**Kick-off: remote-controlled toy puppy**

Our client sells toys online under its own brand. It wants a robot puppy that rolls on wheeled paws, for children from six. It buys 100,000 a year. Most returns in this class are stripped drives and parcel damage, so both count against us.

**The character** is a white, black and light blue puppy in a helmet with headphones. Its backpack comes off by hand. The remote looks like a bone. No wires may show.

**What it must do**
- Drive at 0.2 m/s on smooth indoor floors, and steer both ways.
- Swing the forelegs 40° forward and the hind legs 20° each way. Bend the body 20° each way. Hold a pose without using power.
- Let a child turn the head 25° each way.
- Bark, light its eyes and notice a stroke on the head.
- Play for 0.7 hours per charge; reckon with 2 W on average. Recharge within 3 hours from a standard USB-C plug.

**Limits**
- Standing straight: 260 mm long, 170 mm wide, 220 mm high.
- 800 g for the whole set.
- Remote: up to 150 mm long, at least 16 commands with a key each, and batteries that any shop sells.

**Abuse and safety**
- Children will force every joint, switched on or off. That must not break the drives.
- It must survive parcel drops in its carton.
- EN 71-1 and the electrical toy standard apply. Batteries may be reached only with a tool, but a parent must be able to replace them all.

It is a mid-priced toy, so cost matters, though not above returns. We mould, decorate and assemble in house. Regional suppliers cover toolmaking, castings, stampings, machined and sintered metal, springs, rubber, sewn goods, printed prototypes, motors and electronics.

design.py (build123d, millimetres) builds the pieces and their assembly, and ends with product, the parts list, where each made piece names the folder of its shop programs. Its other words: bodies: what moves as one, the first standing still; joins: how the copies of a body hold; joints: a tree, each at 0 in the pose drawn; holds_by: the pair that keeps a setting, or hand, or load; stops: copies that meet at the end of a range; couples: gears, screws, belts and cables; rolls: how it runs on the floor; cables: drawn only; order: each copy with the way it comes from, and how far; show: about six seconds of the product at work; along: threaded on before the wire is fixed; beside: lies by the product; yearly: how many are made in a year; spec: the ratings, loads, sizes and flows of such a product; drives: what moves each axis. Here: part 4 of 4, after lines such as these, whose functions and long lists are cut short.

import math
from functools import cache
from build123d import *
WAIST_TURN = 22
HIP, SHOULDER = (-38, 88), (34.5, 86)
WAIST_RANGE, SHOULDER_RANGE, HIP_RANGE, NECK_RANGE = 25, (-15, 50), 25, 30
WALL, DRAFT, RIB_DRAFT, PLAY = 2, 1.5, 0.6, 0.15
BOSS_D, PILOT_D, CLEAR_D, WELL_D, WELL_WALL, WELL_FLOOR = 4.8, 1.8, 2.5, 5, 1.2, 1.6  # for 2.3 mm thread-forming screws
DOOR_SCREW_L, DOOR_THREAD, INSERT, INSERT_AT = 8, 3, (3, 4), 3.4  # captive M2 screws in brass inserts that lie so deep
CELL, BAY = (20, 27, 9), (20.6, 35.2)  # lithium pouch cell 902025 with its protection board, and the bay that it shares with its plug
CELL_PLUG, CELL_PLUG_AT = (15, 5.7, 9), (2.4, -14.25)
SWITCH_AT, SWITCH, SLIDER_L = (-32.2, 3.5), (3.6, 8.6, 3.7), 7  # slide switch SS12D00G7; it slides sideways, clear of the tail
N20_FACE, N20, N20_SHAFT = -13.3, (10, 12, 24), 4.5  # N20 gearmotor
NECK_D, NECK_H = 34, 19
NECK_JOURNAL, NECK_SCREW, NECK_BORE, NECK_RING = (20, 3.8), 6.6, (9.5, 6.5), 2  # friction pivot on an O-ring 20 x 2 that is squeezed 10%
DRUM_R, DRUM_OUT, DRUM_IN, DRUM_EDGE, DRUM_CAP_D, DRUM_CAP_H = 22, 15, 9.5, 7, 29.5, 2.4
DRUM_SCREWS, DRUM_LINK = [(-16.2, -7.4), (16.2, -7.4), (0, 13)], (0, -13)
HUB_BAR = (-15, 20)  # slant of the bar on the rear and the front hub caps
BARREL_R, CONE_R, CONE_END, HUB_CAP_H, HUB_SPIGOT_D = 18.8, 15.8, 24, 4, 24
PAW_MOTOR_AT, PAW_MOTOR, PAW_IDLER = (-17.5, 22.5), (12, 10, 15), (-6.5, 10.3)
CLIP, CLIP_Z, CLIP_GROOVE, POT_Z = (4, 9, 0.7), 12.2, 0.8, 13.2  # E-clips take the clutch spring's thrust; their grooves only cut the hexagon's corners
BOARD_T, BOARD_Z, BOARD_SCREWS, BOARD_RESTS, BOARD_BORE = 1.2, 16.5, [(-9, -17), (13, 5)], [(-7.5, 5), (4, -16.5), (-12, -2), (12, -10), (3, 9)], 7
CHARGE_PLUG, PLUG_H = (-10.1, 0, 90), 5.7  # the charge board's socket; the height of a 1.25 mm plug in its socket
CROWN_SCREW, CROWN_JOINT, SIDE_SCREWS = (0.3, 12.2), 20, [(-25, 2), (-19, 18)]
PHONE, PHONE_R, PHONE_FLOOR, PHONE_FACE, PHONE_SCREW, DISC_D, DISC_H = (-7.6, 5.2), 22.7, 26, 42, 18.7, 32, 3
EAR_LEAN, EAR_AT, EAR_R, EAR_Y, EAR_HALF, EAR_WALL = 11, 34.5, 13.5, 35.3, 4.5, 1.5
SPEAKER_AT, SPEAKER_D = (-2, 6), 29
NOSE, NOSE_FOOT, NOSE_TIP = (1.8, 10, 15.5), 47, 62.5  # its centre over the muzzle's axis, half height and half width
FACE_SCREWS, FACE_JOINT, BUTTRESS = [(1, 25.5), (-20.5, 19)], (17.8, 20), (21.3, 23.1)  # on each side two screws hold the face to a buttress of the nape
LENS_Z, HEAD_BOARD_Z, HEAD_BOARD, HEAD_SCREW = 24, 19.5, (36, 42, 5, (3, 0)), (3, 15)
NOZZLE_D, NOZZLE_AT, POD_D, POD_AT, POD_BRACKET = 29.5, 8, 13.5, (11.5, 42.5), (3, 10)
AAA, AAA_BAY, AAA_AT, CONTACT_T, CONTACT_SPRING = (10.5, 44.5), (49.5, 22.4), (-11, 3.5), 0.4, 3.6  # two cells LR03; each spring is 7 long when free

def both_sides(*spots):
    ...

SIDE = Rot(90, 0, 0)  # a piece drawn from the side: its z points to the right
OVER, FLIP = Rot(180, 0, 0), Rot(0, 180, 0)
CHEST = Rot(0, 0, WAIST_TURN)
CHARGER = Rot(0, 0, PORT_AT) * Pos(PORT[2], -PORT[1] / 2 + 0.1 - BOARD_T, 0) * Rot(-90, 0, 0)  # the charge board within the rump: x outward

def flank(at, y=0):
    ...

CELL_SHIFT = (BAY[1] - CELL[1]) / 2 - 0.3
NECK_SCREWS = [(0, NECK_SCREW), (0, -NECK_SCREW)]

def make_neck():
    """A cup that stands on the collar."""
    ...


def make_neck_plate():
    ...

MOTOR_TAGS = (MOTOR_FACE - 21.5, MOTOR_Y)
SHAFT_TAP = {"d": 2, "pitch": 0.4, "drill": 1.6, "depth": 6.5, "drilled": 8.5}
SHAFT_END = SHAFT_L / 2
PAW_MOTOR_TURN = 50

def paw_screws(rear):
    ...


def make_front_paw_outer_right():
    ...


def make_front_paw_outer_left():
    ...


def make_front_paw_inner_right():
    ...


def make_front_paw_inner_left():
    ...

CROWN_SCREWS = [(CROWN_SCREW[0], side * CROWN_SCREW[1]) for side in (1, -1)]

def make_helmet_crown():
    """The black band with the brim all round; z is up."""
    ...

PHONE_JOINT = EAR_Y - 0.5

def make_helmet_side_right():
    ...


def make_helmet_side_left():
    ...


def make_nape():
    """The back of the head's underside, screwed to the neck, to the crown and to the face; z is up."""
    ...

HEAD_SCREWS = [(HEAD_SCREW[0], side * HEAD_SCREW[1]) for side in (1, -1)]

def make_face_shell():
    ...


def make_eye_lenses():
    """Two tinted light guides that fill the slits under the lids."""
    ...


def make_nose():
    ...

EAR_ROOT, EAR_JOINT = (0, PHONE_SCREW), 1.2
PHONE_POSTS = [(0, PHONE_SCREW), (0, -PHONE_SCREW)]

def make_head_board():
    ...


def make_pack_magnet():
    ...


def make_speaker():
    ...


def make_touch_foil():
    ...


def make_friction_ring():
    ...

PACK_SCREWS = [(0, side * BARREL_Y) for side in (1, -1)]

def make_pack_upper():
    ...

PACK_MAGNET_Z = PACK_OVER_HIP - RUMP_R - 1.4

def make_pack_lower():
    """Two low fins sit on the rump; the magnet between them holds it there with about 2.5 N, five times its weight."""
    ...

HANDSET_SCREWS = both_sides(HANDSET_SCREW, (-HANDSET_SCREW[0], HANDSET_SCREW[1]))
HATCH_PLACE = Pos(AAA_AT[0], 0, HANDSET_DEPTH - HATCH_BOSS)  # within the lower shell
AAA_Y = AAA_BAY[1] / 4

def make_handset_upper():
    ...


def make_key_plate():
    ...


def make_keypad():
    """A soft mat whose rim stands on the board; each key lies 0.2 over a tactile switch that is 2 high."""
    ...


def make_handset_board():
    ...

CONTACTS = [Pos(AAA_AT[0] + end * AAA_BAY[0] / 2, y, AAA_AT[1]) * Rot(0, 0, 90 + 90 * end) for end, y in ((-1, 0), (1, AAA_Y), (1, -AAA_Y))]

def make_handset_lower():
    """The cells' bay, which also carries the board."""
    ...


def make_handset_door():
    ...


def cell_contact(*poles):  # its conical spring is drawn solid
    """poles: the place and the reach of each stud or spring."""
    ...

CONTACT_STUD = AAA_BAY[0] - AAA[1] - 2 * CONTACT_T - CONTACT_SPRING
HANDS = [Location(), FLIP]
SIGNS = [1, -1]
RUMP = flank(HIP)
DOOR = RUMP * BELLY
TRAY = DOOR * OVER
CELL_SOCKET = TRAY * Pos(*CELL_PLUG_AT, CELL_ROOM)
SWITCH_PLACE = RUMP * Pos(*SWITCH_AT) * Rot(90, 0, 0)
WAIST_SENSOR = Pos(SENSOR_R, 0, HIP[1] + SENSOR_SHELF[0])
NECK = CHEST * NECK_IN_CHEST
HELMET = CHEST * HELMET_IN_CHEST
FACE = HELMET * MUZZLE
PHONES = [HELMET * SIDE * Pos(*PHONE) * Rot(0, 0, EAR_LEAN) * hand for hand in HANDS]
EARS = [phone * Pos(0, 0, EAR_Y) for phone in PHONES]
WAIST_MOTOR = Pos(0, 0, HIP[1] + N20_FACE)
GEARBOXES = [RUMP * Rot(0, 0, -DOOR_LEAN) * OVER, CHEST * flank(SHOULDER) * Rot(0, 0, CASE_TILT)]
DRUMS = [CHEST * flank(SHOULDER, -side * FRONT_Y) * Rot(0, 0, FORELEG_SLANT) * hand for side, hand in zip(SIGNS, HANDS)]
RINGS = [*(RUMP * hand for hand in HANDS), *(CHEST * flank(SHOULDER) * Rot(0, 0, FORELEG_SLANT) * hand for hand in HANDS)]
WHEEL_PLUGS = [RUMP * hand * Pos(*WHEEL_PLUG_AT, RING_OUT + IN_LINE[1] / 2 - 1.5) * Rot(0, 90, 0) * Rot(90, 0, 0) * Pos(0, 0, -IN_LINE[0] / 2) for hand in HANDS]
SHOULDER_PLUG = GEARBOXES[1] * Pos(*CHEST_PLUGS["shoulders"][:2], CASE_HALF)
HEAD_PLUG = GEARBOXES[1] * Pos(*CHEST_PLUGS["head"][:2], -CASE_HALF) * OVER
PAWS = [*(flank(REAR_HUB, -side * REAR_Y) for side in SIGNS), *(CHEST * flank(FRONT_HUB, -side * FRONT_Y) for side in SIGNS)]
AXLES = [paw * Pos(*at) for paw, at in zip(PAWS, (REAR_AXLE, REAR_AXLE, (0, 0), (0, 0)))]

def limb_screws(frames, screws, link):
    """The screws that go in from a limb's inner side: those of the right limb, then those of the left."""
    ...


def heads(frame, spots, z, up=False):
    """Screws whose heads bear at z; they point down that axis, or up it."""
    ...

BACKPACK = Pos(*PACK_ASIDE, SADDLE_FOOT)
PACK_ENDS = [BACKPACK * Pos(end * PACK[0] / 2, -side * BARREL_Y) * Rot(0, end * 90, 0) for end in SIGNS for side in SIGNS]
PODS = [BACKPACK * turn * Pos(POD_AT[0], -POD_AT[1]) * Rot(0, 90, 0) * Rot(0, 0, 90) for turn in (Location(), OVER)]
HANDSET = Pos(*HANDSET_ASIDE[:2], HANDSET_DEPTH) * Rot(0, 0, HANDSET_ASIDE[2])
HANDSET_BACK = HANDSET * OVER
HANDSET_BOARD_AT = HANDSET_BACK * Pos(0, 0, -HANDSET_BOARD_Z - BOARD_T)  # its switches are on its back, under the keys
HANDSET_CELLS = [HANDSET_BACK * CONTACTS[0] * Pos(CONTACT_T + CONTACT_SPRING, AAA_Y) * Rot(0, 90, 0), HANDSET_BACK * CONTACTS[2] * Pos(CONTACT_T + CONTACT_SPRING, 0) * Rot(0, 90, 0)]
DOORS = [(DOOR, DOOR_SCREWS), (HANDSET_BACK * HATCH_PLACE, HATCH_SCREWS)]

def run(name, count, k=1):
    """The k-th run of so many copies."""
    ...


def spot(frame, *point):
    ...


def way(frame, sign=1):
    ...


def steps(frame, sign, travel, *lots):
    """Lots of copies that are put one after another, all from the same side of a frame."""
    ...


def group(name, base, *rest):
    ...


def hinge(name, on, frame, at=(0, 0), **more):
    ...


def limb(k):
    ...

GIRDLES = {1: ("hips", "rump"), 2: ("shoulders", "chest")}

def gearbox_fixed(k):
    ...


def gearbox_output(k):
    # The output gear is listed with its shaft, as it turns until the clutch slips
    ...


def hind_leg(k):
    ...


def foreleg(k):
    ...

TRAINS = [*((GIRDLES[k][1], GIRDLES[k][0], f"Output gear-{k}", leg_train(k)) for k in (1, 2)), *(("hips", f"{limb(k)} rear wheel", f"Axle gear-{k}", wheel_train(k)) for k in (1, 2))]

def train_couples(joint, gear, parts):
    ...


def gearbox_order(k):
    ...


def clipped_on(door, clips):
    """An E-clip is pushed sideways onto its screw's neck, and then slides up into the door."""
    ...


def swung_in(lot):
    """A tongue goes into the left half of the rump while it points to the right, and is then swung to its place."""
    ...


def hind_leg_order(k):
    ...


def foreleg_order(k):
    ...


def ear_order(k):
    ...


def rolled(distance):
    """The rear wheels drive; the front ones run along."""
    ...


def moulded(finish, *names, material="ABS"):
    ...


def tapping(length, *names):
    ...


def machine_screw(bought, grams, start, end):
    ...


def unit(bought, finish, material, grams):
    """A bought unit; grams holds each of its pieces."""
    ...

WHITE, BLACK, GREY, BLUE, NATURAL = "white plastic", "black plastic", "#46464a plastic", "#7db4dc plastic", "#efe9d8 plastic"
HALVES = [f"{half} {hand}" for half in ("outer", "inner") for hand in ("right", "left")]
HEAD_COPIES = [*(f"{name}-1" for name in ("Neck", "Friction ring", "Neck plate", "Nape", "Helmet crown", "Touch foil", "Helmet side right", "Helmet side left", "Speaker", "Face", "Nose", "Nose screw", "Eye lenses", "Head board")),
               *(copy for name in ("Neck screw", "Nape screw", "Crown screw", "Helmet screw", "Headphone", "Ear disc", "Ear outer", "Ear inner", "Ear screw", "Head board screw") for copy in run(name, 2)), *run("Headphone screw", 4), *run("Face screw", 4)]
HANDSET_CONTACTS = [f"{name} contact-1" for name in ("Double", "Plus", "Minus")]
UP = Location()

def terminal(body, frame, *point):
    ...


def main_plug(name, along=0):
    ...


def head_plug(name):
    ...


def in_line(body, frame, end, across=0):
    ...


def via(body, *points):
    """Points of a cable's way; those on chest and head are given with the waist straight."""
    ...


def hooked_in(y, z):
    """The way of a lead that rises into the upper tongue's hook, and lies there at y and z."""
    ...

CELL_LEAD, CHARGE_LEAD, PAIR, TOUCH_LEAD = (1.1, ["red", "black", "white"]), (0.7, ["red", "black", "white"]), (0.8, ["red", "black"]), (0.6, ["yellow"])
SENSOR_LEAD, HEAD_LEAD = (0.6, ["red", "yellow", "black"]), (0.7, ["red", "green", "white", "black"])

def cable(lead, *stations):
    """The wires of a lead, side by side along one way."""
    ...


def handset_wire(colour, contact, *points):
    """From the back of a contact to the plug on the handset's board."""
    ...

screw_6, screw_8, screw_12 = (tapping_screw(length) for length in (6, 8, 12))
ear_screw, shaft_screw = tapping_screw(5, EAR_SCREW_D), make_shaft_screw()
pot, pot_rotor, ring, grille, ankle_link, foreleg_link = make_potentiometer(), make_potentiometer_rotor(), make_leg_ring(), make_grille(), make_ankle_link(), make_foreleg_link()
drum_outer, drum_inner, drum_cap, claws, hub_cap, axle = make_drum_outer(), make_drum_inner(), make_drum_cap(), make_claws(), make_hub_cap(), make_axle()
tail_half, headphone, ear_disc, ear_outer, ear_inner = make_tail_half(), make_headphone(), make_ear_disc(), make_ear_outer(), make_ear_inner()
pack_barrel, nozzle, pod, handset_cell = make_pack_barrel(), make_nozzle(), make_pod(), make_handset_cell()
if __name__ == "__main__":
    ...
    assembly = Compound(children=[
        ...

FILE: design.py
        *[paw * Rot(0, 0, HUB_BAR[k // 2]) * hand * Pos(0, 0, CONE_END) * hub_cap for k, paw in enumerate(PAWS) for hand in HANDS],  # Hub cap
        *[drum * drum_outer for drum in DRUMS],  # Drum outer
        *[drum * FLIP * drum_inner for drum in DRUMS],  # Drum inner
        *[place * screw_8 for drum in DRUMS for place in heads(drum * FLIP, DRUM_SCREWS, WELL_FLOOR)],  # Drum screw
        *[drum * Pos(0, 0, DRUM_OUT) * drum_cap for drum in DRUMS],  # Drum cap
        *[drum * foreleg_link for drum in DRUMS],  # Foreleg link
        PAWS[2] * make_front_paw_outer_right(),  # Front paw outer right-1
        PAWS[2] * make_front_paw_inner_right(),  # Front paw inner right-1
        PAWS[3] * make_front_paw_outer_left(),  # Front paw outer left-1
        PAWS[3] * make_front_paw_inner_left(),  # Front paw inner left-1
        *[place * screw_8 for place in limb_screws(PAWS[2:], *paw_screws(False))],  # Front paw screw

        NECK * make_neck(),  # Neck-1
        NECK * Pos(0, 0, -(NECK_JOURNAL[1] + WALL) / 2) * make_friction_ring(),  # Friction ring-1
        NECK * Pos(0, 0, -NECK_JOURNAL[1] - WALL) * make_neck_plate(),  # Neck plate-1
        *[place * screw_8 for place in heads(NECK, NECK_SCREWS, -NECK_JOURNAL[1] - WALL, up=True)],  # Neck screw
        HELMET * make_nape(),  # Nape-1
        *[place * screw_8 for place in heads(NECK, NECK_SCREWS, NECK_H + WALL)],  # Nape screw
        HELMET * make_helmet_crown(),  # Helmet crown-1
        *[place * screw_8 for place in heads(HELMET, CROWN_SCREWS, CROWN_JOINT - WELL_FLOOR, up=True)],  # Crown screw
        HELMET * make_touch_foil(),  # Touch foil-1
        HELMET * SIDE * make_helmet_side_right(),  # Helmet side right-1
        HELMET * SIDE * make_helmet_side_left(),  # Helmet side left-1
        *[place * screw_8 for place in heads(HELMET * SIDE, SIDE_SCREWS, WELL_FLOOR - 5)],  # Helmet screw
        HELMET * SIDE * Pos(*SPEAKER_AT, PHONE_FLOOR - WALL) * OVER * make_speaker(),  # Speaker-1
        *[phone * headphone for phone in PHONES],  # Headphone
        *[place * screw_8 for phone in PHONES for place in heads(phone, PHONE_POSTS, PHONE_JOINT + WELL_FLOOR)],  # Headphone screw
        *[phone * Pos(0, 0, PHONE_FACE) * ear_disc for phone in PHONES],  # Ear disc
        *[ear * ear_outer for ear in EARS],  # Ear outer
        *[ear * FLIP * ear_inner for ear in EARS],  # Ear inner
        *[ear * FLIP * Pos(0, EAR_AT, EAR_JOINT + 1.3) * ear_screw for ear in EARS],  # Ear screw
        FACE * make_face_shell(),  # Face-1
        *[place * screw_8 for place in heads(FACE, both_sides(*FACE_SCREWS), FACE_JOINT[0], up=True)],  # Face screw
        FACE * make_nose(),  # Nose-1
        FACE * Pos(0, 0, NOSE_FOOT - WALL) * OVER * screw_8,  # Nose screw-1
        FACE * make_eye_lenses(),  # Eye lenses-1
        FACE * Pos(0, 0, HEAD_BOARD_Z - BOARD_T) * make_head_board(),  # Head board-1
        *[place * screw_12 for place in heads(FACE, HEAD_SCREWS, HEAD_BOARD_Z - BOARD_T, up=True)],  # Head board screw

        BACKPACK * make_pack_upper(),  # Pack upper-1
        BACKPACK * OVER * make_pack_lower(),  # Pack lower-1
        BACKPACK * Pos(0, 0, -PACK_MAGNET_Z) * make_pack_magnet(),  # Pack magnet-1
        *[place * screw_8 for place in heads(BACKPACK * OVER, PACK_SCREWS, WELL_FLOOR)],  # Pack screw
        *[end * pack_barrel for end in PACK_ENDS],  # Pack barrel
        *[end * Pos(0, 0, NOZZLE_AT) * nozzle for end in PACK_ENDS[2:]],  # Nozzle
        *[place * pod for place in PODS],  # Pod

        HANDSET * make_handset_upper(),  # Handset upper-1
        HANDSET * make_key_plate(),  # Key plate-1
        HANDSET * make_keypad(),  # Keypad-1
        HANDSET_BOARD_AT * make_handset_board(),  # Handset board-1
        HANDSET_BACK * make_handset_lower(),  # Handset lower-1
        *[place * screw_6 for place in heads(HANDSET_BACK, HANDSET_SCREWS, WELL_FLOOR)],  # Handset screw
        HANDSET_BACK * CONTACTS[0] * cell_contact((AAA_Y, CONTACT_SPRING), (-AAA_Y, CONTACT_STUD)),  # Double contact-1
        HANDSET_BACK * CONTACTS[1] * cell_contact((0, CONTACT_STUD)),  # Plus contact-1
        HANDSET_BACK * CONTACTS[2] * cell_contact((0, CONTACT_SPRING)),  # Minus contact-1
        *[place * handset_cell for place in HANDSET_CELLS],  # Handset cell
        HANDSET_BACK * HATCH_PLACE * make_handset_door(),  # Handset door-1
    ])

product = {
    "name": "Robot puppy",
    "yearly": 100000,
    "pieces": {
        **moulded(WHITE, "Rump right", "Rump left", "Cell tray", "Chest upper", "Chest lower", "Nape", "Face", "Drum outer", "Drum inner", "Drum cap", "Nozzle", "Pod", "Handset upper", "Handset lower", "Handset door", *(f"{name} {half}" for name in ("Thigh", "Rear paw", "Front paw") for half in HALVES)),
        **moulded(BLACK, "Tail half", "Socket", "Collar", "Neck", "Neck plate", "Helmet crown", "Nose", "Ear disc", "Ear outer", "Ear inner", "Grille", "Claws", "Front wheel", "Rear wheel", "Gearbox case", "Gearbox lid", "Gear plate right", "Gear plate left", "Pack upper", "Pack lower", "Pack barrel"),
        **moulded(GREY, "Ankle link", "Foreleg link", "Key plate"),
        **moulded("white rubber", "Keypad", material="TPE"),
        **moulded(GREY, "Leg ring", material="acetal (POM)"),
        **moulded(BLUE, "Belly door", "Hub cap", "Helmet side right", "Helmet side left", "Headphone"),
        **moulded(NATURAL, "Gear 25", "Gear 28", "Axle gear", "Worm wheel", "Middle gear", "Output gear", "Clutch", "Shaft bush", "Lower tongue", "Upper tongue", "Waist clutch", material="acetal (POM)"),
        **moulded("#15151a plastic", "Eye lenses", material="PC"),
        **moulded("black rubber", "Front tyre", "Rear tyre", material="TPE"),
        "Leg shaft": {"folder": "leg_shaft", "material": "free-cutting steel 11SMnPb30", "finish": "zinc steel", "threads": [{"male": False, "d": SHAFT_TAP["d"], "pitch": SHAFT_TAP["pitch"], "from": [0, 0, end * SHAFT_END], "to": [0, 0, end * (SHAFT_END - SHAFT_TAP["depth"])]} for end in SIGNS]},
        "Axle": {"folder": "axle", "material": "cold-heading steel C10C", "finish": "zinc steel"},
        "Clutch spring": {"folder": "clutch_spring", "material": "spring steel", "finish": "steel"},
        "Waist hub": {"folder": "waist_hub", "material": "sintered steel", "finish": "steel"},
        "Main board": {"folder": "main_board", "material": "FR4", "finish": "green plastic"},
        "Charge board": {"folder": "charge_board", "material": "FR4", "finish": "green plastic"},
        "Head board": {"folder": "head_board", "material": "FR4", "finish": "black plastic"},
        "Handset board": {"folder": "handset_board", "material": "FR4", "finish": "green plastic"},
        **tapping(6, "Main board", "Gear plate", "Upper tongue", "Handset"),
        **tapping(8, "Rump", "Collar", "Chest", "Gearbox", "Thigh", "Rear paw", "Drum", "Front paw", "Neck", "Nape", "Crown", "Helmet", "Headphone", "Nose", "Pack", "Lower tongue", "Face"),
        **tapping(12, "Head board"),
        "Ear screw": {"bought": "TAPPING 1.7x5"},
        "Shaft screw": machine_screw("washer-head screw M2x10, collar 8, with nylon patch", 0.5, 0, 10),
        "Door screw": machine_screw("captive pan-head screw M2x8, thread 3", 0.2, DOOR_SCREW_L - DOOR_THREAD, DOOR_SCREW_L),
        "Door insert": {"bought": "INSERT M2x4"},
        "Door clip": {"bought": "DIN6799 1.5"},
        "Shaft clip": {"bought": "DIN6799 4"},
        "Gearbox pin": {"bought": "ISO2338 2x22"},
        "Gear pin": {"bought": "ISO2338 2x10"},
        "Friction ring": {"bought": "ORING 20x2"},  # of 50 Shore, greased: the head turns at about 0.08 N m, half of what the waist's clutch holds
        "Rump magnet": {"bought": "MAGNET 10x1.5"},
        "Pack magnet": {"bought": "MAGNET 10x3"},
        "Sensor magnet": {"bought": "MAGNET 3x1.5"},
        "Handset cell": {"bought": "CELL AAA"},
        **unit("double battery contact for AAA, spring and stud", "steel", "steel", {"Double contact": 0.9}),
        **unit("battery contact for AAA, stud, with tag", "steel", "steel", {"Plus contact": 0.3}),
        **unit("battery contact for AAA, spring, with tag", "steel", "steel", {"Minus contact": 0.5}),
        **unit("DC motor 130, 3.7 V 1.2 W 9000 rpm, stall 1.5 A, with worm m0.5", "steel", "steel", {"Leg motor": 16, "Leg motor worm": 1.2}),
        **unit("DC motor N20, 3.7 V 0.3 W 9000 rpm, stall 0.45 A, with pinion m0.5 z10", "steel", "steel", {"Wheel motor": 4.5, "Wheel motor pinion": 0.3}),
        **unit("DC gear motor N20, 298:1, 3.7 V 0.3 W 40 rpm, stall 0.4 A, D shaft 3 x 4.5", "steel", "steel", {"Waist motor": 9.5, "Waist motor shaft": 0.5}),
        **unit("hollow-shaft potentiometer 10k, 11 mm, for a 4 mm hexagon", BLACK, "PA6", {"Potentiometer": 0.4, "Potentiometer rotor": 0.1}),
        **unit("slide switch SS12D00G7, 0.5 A 50 V", BLACK, "PA6", {"Switch": 0.3, "Switch slider": 0.1}),
        **unit("lithium polymer cell 902025, 3.7 V 400 mAh 20C, 27 long with its protection board, with thermistor and 3-pole plug", "aluminium", "aluminium", {"Cell": 9.5}),
        **unit("keyed, latching wire-to-wire connector, 3 poles at 2.5 mm, 5 A", WHITE, "PA6", {"Cell connector": 0.8}),
        **unit("self-adhesive EVA foam pad 18 x 32 x 2", "black rubber", "foam", {"Cell pad": 0.1}),
        **unit("keyed wire-to-wire connector, 2 poles at 1.25 mm, 1.5 A", WHITE, "PA6", {"Wheel connector": 0.1}),
        **unit("keyed wire-to-wire connector, 4 poles at 1.25 mm, 1.5 A", WHITE, "PA6", {"Head connector": 0.2}),
        **unit("keyed wire-to-wire connector, 5 poles at 1.25 mm, 1.5 A", WHITE, "PA6", {"Shoulder connector": 0.25}),
        **unit("linear Hall sensor SS49E, 3 V", BLACK, "PA6", {"Waist sensor": 0.1}),
        **unit("loudspeaker 29 mm, 8 ohm 0.5 W", BLACK, "steel", {"Speaker": 5}),
        **unit("self-adhesive copper foil 20 x 20, touch pad", "copper", "copper", {"Touch foil": 0.2}),
    },

    "bodies": {
        "rump": ["Rump right-1", "Rump left-1", *gearbox_fixed(1)],
        "switch": ["Switch slider-1"],
        "chest": ["Chest upper-1", "Chest lower-1", *run("Chest screw", 4), "Collar-1", *run("Collar screw", 3), *gearbox_fixed(2), "Shoulder connector-1", "Head connector-1",
                  # Shaft, hub and clutch ring are listed with the chest, as they turn until the clutch slips
                  "Waist motor shaft-1", "Waist hub-1", "Waist clutch-1", "Lower tongue-1", "Upper tongue-1", *(copy for name in ("Lower tongue screw", "Upper tongue screw", "Sensor magnet") for copy in run(name, 2))],
        "head": HEAD_COPIES,
        "hips": [*gearbox_output(1), *hind_leg(1), *hind_leg(2)],
        "shoulders": [*gearbox_output(2), *foreleg(1), *foreleg(2)],
        **{f"{limb(k)} rear wheel": [f"{name}-{k}" for name in ("Axle", "Axle gear", "Rear wheel", "Rear tyre")] for k in (1, 2)},
        **{f"{limb(k)} front wheel": [f"Axle-{k + 2}", f"Front wheel-{k}", f"Front tyre-{k}"] for k in (1, 2)},
        **{name: [copy] for *_, parts in TRAINS for name, _, copy, _ in parts},
    },
    "joins": [
        ["Tail half-1", "Tail half-2", "glue"], ["Cell tray-1", "Rump left-1", "glue"], ["Cell pad-1", "Belly door-1", "glue"], ["Rump magnet-1", "Rump left-1", "glue"], ["Pack magnet-1", "Pack lower-1", "glue"],
        *([copy, "Cell tray-1", "press"] for copy in run("Door insert", 2)),
        ["Key plate-1", "Handset upper-1", "glue"], *([copy, "Handset lower-1", "press"] for copy in (*run("Door insert", 2, 2), *HANDSET_CONTACTS)),
        ["Waist hub-1", "Waist motor shaft-1", "press"], ["Waist sensor-1", "Rump left-1", "glue"], *([copy, "Upper tongue-1", "press"] for copy in run("Sensor magnet", 2)),
        ["Shoulder connector-1", "Gearbox lid-2", "glue"], ["Head connector-1", "Gearbox case-2", "glue"], *([f"Wheel connector-{k}", f"Thigh inner {limb(k)}-1", "glue"] for k in (1, 2)),
        ["Speaker-1", "Helmet side right-1", "glue"], ["Touch foil-1", "Helmet crown-1", "glue"],
        *([f"{name}-{k}", f"Leg shaft-{k}", "press"] for k in (1, 2) for name in ("Shaft bush", "Clutch")),
        *([ring, f"Leg shaft-{k}", "press"] for k in (1, 2) for ring in run("Leg ring", 2, k)),
        *([pin, f"Gearbox case-{k}", "press"] for k in (1, 2) for pin in run("Gearbox pin", 2, k)),
        *([pin, f"Rear paw outer {limb(k)}-1", "press"] for k in (1, 2) for pin in run("Gear pin", 3, k)),
        *([f"{a}-{k}", f"{b}-{k}", how] for k in (1, 2) for a, b, how in (("Potentiometer", "Gearbox lid", "glue"), ("Axle gear", "Axle", "press"), ("Rear wheel", "Axle", "press"), ("Rear tyre", "Rear wheel", "press"), ("Front tyre", "Front wheel", "press"), ("Drum cap", "Drum outer", "snap"), ("Ear disc", "Headphone", "glue"))),
        *([f"Front wheel-{k}", f"Axle-{k + 2}", "press"] for k in (1, 2)),
        *([f"Grille-{k}", f"Thigh outer {limb(k)}-1", "snap"] for k in (1, 2)),
        *([f"Hub cap-{n + 1}", f"{paw} paw {half}-1", "glue"] for n, (paw, half) in enumerate((paw, half) for paw in ("Rear", "Front") for half in ("outer right", "inner right", "inner left", "outer left"))),
        *([copy, "Pack lower-1", "glue"] for copy in (*run("Pack barrel", 4), *run("Pod", 2))),
        *([f"Nozzle-{k}", f"Pack barrel-{k + 2}", "glue"] for k in (1, 2)),
    ],
    # Each range holds with the other joints straight; the controller reads all three angles, and keeps the hind claws off the front paws when the waist is turned or the legs are drawn together.
    "joints": [
        hinge("waist", "rump", Pos(0, 0, HIP[1]), moves="chest", range=[-WAIST_RANGE - WAIST_TURN, WAIST_RANGE - WAIST_TURN]),
        hinge("hips", "rump", RUMP, range=[-HIP_RANGE, HIP_RANGE]),
        hinge("shoulders", "chest", CHEST * flank(SHOULDER), range=list(SHOULDER_RANGE)),
        hinge("neck", "chest", NECK, moves="head", range=[-NECK_RANGE, NECK_RANGE], holds_by=["Friction ring-1", "Collar-1"]),
        *(hinge(f"{limb(k)} rear wheel", "hips", AXLES[k - 1]) for k in (1, 2)),
        *(hinge(f"{limb(k)} front wheel", "shoulders", AXLES[k + 1]) for k in (1, 2)),
        *(hinge(name, carrier, frame) for carrier, _, _, parts in TRAINS for name, frame, _, _ in parts),
        {"name": "switch", "type": "slide", "on": "rump", "moves": "switch", "at": spot(RUMP, *SWITCH_AT), "axis": way(RUMP), "range": [-2, 0], "holds_by": ["Switch slider-1", "Switch-1"]},
    ],
    "stops": [*({"joint": "neck", "at": end * NECK_RANGE, "between": ["Neck plate-1", "Collar-1"]} for end in SIGNS), *({"joint": "switch", "at": end, "between": ["Switch slider-1", "Switch-1"]} for end in (-2, 0))],
    "couples": [couple for _, joint, gear, parts in TRAINS for couple in train_couples(joint, gear, parts)],
    "drives": [
        {"joint": "waist", "by": ["Waist motor-1", "Waist motor shaft-1"], "rated": 0.07, "peak": 0.16, "speed": 240},
        *({"joint": GIRDLES[k][0], "by": [f"Leg motor-{k}", f"Leg motor worm-{k}"], "rated": 0.2, "peak": 0.3, "speed": 150} for k in (1, 2)),
        *({"joint": f"{limb(k)} rear wheel", "by": [f"Wheel motor-{k}", f"Wheel motor pinion-{k}"], "rated": 0.012, "peak": 0.035, "speed": 900} for k in (1, 2)),
    ],
    "rolls": {"along": [1, 0, 0], "wheels": [[f"{limb(k)} rear wheel", f"Rear tyre-{k}"] for k in (1, 2)]},
    "beside": ["Pack lower-1", "Handset lower-1"],  # the backpack comes off; in play its magnet holds it on the rump
    # Rails: the cell gives 3.7 V, 8 A at most, through its 5 A plug under the belly door, 24 AWG wires, a resettable 2.6 A fuse and a MOSFET that the slide switch turns on; switching off cuts all drives.
    #   A regulator on the main and on the head board makes 3 V, 0.25 A, for the logic. The handset runs on two AAA cells, 3 V, 0.02 A.
    #   The cell stays in the toy: 5 V at the USB-C socket in the belly charge it at 0.2 A, watched by its thermistor on the third core
    # Each motor has a DRV8837 bridge (1.8 A) on the main board and two wires of 28 AWG on keyed plugs (1.5 A): hips and shoulders take 0.7 A to lift the body
    #   and stall at 1.2 A behind their bridges, the wheels at 0.45 A, the waist at 0.4 A; with the head's 0.3 A that is 4 A at the worst.
    #   The controller reads the current at a shunt, and stops the motors when one has stalled for 0.3 s.
    #   The shoulders' leads pass the waist's window in the upper tongue's hook, and run over their gearbox to an in-line plug on it; the wheels' pass the hip rings to one in each thigh, and then the ankle links.
    # The two potentiometers and the waist's Hall sensor reach the controller's analogue inputs by three cores each; it keeps the waist within its range and brings it back to straight. The wheels run by time.
    # Four cores (3.7 V, ground, serial line) pass the same hook, an in-line plug and the neck to the head board, which has the receiver and the lamps,
    #   drives the loudspeaker by a bridge amplifier, and reads the touch foil.
    # The wires are drawn on their shortest way, but are cut with 10 mm of slack for each joint, and 25 mm more at each in-line plug
    "cables": [
        *cable(CELL_LEAD, main_plug("cell"), *via("rump", (-34.4, -26.6, 74.1), (-38.4, -16, 71.9)), terminal("rump", CELL_SOCKET, CELL_PLUG[0] / 2 - 4, 0, CELL_PLUG[2])),
        *cable(CELL_LEAD, terminal("rump", CELL_SOCKET, -CELL_PLUG[0] / 2, -0.4, 3), terminal("rump", TRAY, -7.4, -13.5, 4.8), terminal("rump", TRAY, -8.3, CELL_SHIFT - CELL[1] / 2, 6)),
        *cable(CHARGE_LEAD, main_plug("charger"), *via("rump", (-48.7, -25.8, 81.9), (-41.3, -24.8, 76.1), (-33.5, -20.2, 68.7), (-27.5, -11.7, 70.5), (-22.1, -3.9, 71.2)), terminal("rump", RUMP * CHARGER, *CHARGE_PLUG[:2], BOARD_T + PLUG_H)),
        *cable(PAIR, main_plug("switch"), *via("rump", (-57.5, -24.4, 82.8), (-59, -21.4, 78.9), (-59.5, -7.7, 83.8), (-61.8, -1.4, 90.1)), terminal("rump", SWITCH_PLACE, SWITCH[0] + 3, 0, 0)),
        *cable(PAIR, main_plug("hips", -1.9), *via("rump", (-57.3, -23.7, 96), (-58.1, -22.3, 97.7), (-59.1, -13.7, 98.3), (-55.4, -8, 99.4), (-54.9, -1, 99.8), (-54.4, 4.9, 102.6), (-50.5, 9.3, 106.8), (-45.7, 14.8, 109.2), (-41.4, 13.7, 109.5)), terminal("rump", GEARBOXES[0], *MOTOR_TAGS, 10)),
        *cable(SENSOR_LEAD, main_plug("hips", 1.25), *via("rump", (-56.8, -25.8, 91.5), (-61.1, -21.3, 89), (-62, -9.3, 93.4), (-57.3, 0.2, 93.3), (-53.3, 9.5, 93.3), (-45.6, 14.2, 91.2)), terminal("rump", GEARBOXES[0], -5.5, 0, POT_Z + 1.1)),
        *cable(PAIR, main_plug("waist", -1.9), *via("rump", (-23, -23.1, 102.3), (-18.2, -17.5, 105.6), (-9.5, -14.5, 97.8), (-1.7, -8.6, 94)), terminal("rump", WAIST_MOTOR, 0, -N20[1] / 2, 19)),
        *cable(SENSOR_LEAD, main_plug("waist", 1.25), *via("rump", (-19.2, -24.1, 96.3), (-13.3, -20.7, 93.8), (-4.7, -16.2, 92.4), (2.6, -8.9, 92.6), (7.2, -1.6, 94.3)), terminal("rump", WAIST_SENSOR, 0, 0, 0)),
        *cable(PAIR, main_plug("shoulders", -1.9), *via("rump", (-30, -25.7, 103.9), (-22.8, -26, 96.9), (-14.8, -20.6, 92.9), (-6.3, -15.2, 91.1), (-0.5, -11.5, 88), (7, -8, 87.5)), *hooked_in(-1.3, 97.5), *via("chest", (27.2, -2.6, 97.9), (29.4, -7.5, 98.9), (28.6, -12.8, 97), (25, -14, 92), (24.8, -14, 84.5), (28, -14, 76.5), (33, -13.8, 73)), in_line("chest", SHOULDER_PLUG, -1, -1.9)),
        *cable(SENSOR_LEAD, main_plug("shoulders", 1.25), *via("rump", (-25.7, -25.9, 103.4), (-18.6, -21.7, 100.5), (-11.1, -18.5, 95.5), (-2.5, -14.5, 92), (6, -8, 89.8)), *hooked_in(0, 98.2), *via("chest", (27.4, -0.4, 98), (31, -3.5, 99.7), (31.5, -9, 99.7), (30.4, -13.6, 96.8), (26.7, -14.4, 92), (27, -14.2, 85), (29.3, -14, 78), (33, -13.8, 75.5)), in_line("chest", SHOULDER_PLUG, -1, 1.25)),
        *cable(PAIR, in_line("chest", SHOULDER_PLUG, 1, -1.9), *via("chest", (49.5, -18.7, 73.9), (46.8, -22.2, 72.4), (34.1, -17, 70.3), (28.9, -12.8, 66.4)), terminal("chest", GEARBOXES[1], *MOTOR_TAGS, 10)),
        *cable(SENSOR_LEAD, in_line("chest", SHOULDER_PLUG, 1, 1.25), *via("chest", (48, -14.3, 81.3), (43.8, -14.8, 87.1)), terminal("chest", GEARBOXES[1], 5.5, 0, POT_Z + 1.1)),
        *cable(HEAD_LEAD, main_plug("head"), *via("rump", (-15.8, -23.3, 86), (-11.9, -17.6, 85.8), (-1.9, -12, 84.5), (7, -6, 85)), *hooked_in(1.3, 97.6), *via("chest", (27.3, 2.4, 98), (29.8, 7.5, 99.1), (30, 12.8, 97), (29.2, 14, 92), (28, 14, 86), (28.6, 14, 80), (31.3, 13.8, 75.8)), in_line("chest", HEAD_PLUG, -1)),
        *cable(HEAD_LEAD, in_line("chest", HEAD_PLUG, 1), *via("chest", (45.8, 14.1, 80.3), (44, 14.8, 88.4), (42.4, 14.2, 96.5), (47.6, 6.4, 99.3), (51.5, -0.2, 101)), *via("head", (53.1, 0.1, 111.8), (57, -0.3, 120.3), (61.7, -0.2, 127.9), (69.8, 1.1, 132.4), (79.3, -0.4, 132.5)), head_plug("body")),
        *cable(PAIR, main_plug("right wheel"), *via("rump", (-45.5, -25.6, 100.6), (-45.4, -26, 93.4), (-44.3, -26.5, 85.5)), *via("hips", (-39.2, -31.6, 81.4)), in_line("hips", WHEEL_PLUGS[0], 1)),
        *cable(PAIR, in_line("hips", WHEEL_PLUGS[0], -1), *via("hips", (-40.7, -46.1, 80), (-48.9, -46.6, 78.6), (-56.5, -45, 71.6), (-61.5, -44.9, 64.1), (-59.3, -45, 53.4), (-63.3, -44.2, 45), (-70.3, -39.1, 46.7)), terminal("hips", PAWS[0] * Pos(*PAW_MOTOR_AT) * Rot(0, 0, -PAW_MOTOR_TURN), 0, PAW_MOTOR[1] / 2, -9)),
        *cable(PAIR, main_plug("left wheel"), *via("rump", (-55.3, -23.6, 100.3), (-58.1, -21.2, 99.6), (-58.5, -15.8, 101.4), (-58.3, -10.4, 100.8), (-58.1, -5, 100.6), (-58.1, 0.7, 100.6), (-58.1, 6.3, 100.6), (-58.1, 11.2, 98.8), (-55.1, 14.5, 95.5), (-51.9, 17.7, 92.3), (-48.6, 21, 89), (-45.4, 24.2, 85.8), (-42, 27.4, 82.5)), *via("hips", (-38.8, 31.2, 81.3)), in_line("hips", WHEEL_PLUGS[1], 1)),
        *cable(PAIR, in_line("hips", WHEEL_PLUGS[1], -1), *via("hips", (-40.4, 45.8, 80.2), (-49.1, 46.8, 78.2), (-57.1, 48.8, 71.6), (-61.6, 49.2, 63.7), (-58.3, 49, 52.6), (-64.3, 46.2, 44.6), (-70.6, 39.7, 46.7)), terminal("hips", PAWS[1] * Pos(*PAW_MOTOR_AT) * Rot(0, 0, -PAW_MOTOR_TURN), 0, PAW_MOTOR[1] / 2, 9)),
        *cable(PAIR, head_plug("speaker"), *via("head", (80.9, -7.4, 134.9), (81.4, -10.4, 145.5), (82.4, -18.6, 153.8)), terminal("head", HELMET * SIDE * Pos(*SPEAKER_AT, PHONE_FLOOR - WALL) * OVER, 10, 0, 2.9)),
        *cable(TOUCH_LEAD, head_plug("touch"), *via("head", (80.8, 6.9, 134.6), (79.4, 6.7, 143.9), (72.4, 3.8, 150.1), (71.5, 3.6, 159.7), (68.5, 4.5, 168.4), (61.3, 3.1, 174.7), (53.8, 0, 180.7)), terminal("head", HELMET, -18, 0, 37.6)),
        handset_wire("red", CONTACTS[1], (17, 6.6, 1), (21, 8.6, 4.6), (23.8, 8.8, 4.6)),
        handset_wire("black", CONTACTS[2], (17.5, -6.6, 0), (23.5, -7, 3), (26.6, 0, 5.2), (25.4, 6, 5)),
    ],
    # Every lead is plugged into the main board while the rump is open. Those to the chest are laid into the hook; they and the legs' then hang out of the waist's window and the hips' bores,
    #   and meet their units at in-line plugs while the chest is open from below, and as each hind leg goes on. The wires have no steps here
    "order": [
        {"put": ["Rump left-1"]},
        group("tail", "Tail half-2", *steps(RUMP, 1, 10, "Tail half-1")),
        group("tray", "Cell tray-1", *steps(DOOR, 1, 8, run("Door insert", 2))),
        group("lower pivot", "Lower tongue-1", *steps(UP, 1, 8, "Waist clutch-1", "Waist hub-1")),
        group("upper pivot", "Upper tongue-1", *steps(UP, 1, 8, run("Sensor magnet", 2))),
        gearbox_order(1),
        swung_in("@lower pivot"),
        {"put": ["Waist motor-1", "Waist motor shaft-1"], "path": [[0, 0, 3.15], [0, -40, 3.15]]},
        *steps(RUMP, 1, 30, "Waist sensor-1"),
        swung_in("@upper pivot"),
        *steps(UP, 1, 15, "Socket-1"),
        *steps(RUMP, 1, 75, ["Switch-1", "Switch slider-1"], "@tail", "@tray", "Charge board-1", "Rump magnet-1", "@gearbox 1", "Rump right-1", run("Rump screw", 3)),
        group("door", "Belly door-1", *steps(DOOR, 1, 12, run("Door screw", 2)), clipped_on(DOOR, run("Door clip", 2)), *steps(DOOR, -1, 10, "Cell pad-1")),
        *steps(DOOR, 1, 25, "Cell connector-1", "Cell-1", "@door"),
        group("upper chest", "Neck-1", *steps(NECK, 1, 15, "Nape-1", run("Nape screw", 2)),
              group("face", "Face-1", *steps(FACE, 1, 15, "Nose-1"), *steps(FACE, -1, 45, "Nose screw-1", "Eye lenses-1", "Head board-1", run("Head board screw", 2))),
              *steps(FACE, 1, 40, "@face"), *steps(FACE, -1, 10, run("Face screw", 4)),
              group("crown", "Helmet crown-1", *steps(HELMET, -1, 70, "Touch foil-1")),
              *steps(HELMET, 1, 60, "@crown"), *steps(HELMET, -1, 65, run("Crown screw", 2)),
              group("right side", "Helmet side right-1", *steps(HELMET * SIDE, -1, 35, "Speaker-1")),
              *steps(HELMET * SIDE, -1, 45, "Helmet side left-1"), *steps(HELMET * SIDE, 1, 55, "@right side", run("Helmet screw", 2)),
              *ear_order(1), *ear_order(2),
              *steps(NECK, -1, 25, "Collar-1", "Friction ring-1", "Neck plate-1", run("Neck screw", 2), "Chest upper-1", run("Collar screw", 3))),
        *steps(UP, 1, 50, "@upper chest"), *steps(UP, -1, 15, run("Upper tongue screw", 2)),
        gearbox_order(2),
        group("shoulder drive", "@gearbox 2", *(step for n in (3, 4) for step in steps(RINGS[n - 1], 1, 20, f"Leg ring-{n}"))),
        *steps(UP, -1, 50, "@shoulder drive", "Chest lower-1", [*run("Chest screw", 4), *run("Lower tongue screw", 2)]),
        *(order(k) for order in (hind_leg_order, foreleg_order) for k in (1, 2)),
        *(step for k in (1, 2) for step in steps(RINGS[k - 1], 1, 35, f"Leg ring-{k}", f"@{limb(k)} hind leg", f"Shaft screw-{k}", f"Grille-{k}")),
        *(step for k in (1, 2) for step in steps(RINGS[k + 1], 1, 35, f"@{limb(k)} foreleg", f"Shaft screw-{k + 2}", f"Drum cap-{k}")),
        group("backpack", "Pack lower-1", *steps(UP, 1, 30, "Pack magnet-1", run("Pack barrel", 4), run("Pod", 2), "Pack upper-1"), *steps(UP, -1, 30, run("Pack screw", 2)), *steps(PACK_ENDS[2], 1, 12, run("Nozzle", 2))),
        *steps(UP, 1, 30, "@backpack"),
        group("handset door", "Handset door-1", *steps(UP, -1, 12, run("Door screw", 2, 2)), clipped_on(DOORS[1][0], run("Door clip", 2, 2))),
        group("handset top", "Handset upper-1", *steps(UP, 1, 8, "Key plate-1")),
        group("handset", "Handset lower-1", *steps(UP, -1, 16, run("Door insert", 2, 2), HANDSET_CONTACTS), *steps(UP, 1, 12, "Handset board-1", "Keypad-1", "@handset top"), *steps(UP, -1, 18, run("Handset screw", 4), run("Handset cell", 2), "@handset door")),
        *steps(UP, 1, 30, "@handset"),
    ],
    "show": [
        {"move": {"waist": -WAIST_TURN}, "light": True, "seconds": 0.6},
        {"move": rolled(120), "seconds": 1.2},
        {"move": {"shoulders": 45, "hips": -22}, "seconds": 1},
        {"move": {"shoulders": 0, "hips": 0}, "seconds": 0.8},
        {"move": {"waist": -2 * WAIST_TURN, "neck": -20}, "seconds": 0.7},
        {"move": {"waist": -WAIST_TURN, "neck": 0}, "seconds": 0.5},
        {"move": rolled(0), "seconds": 1},
        {"move": {"waist": 0}, "seconds": 0.5},
    ],
    "spec": {"grams": 700, "volts": 3.7, "watts": 2, "run_hours": 0.7},
}
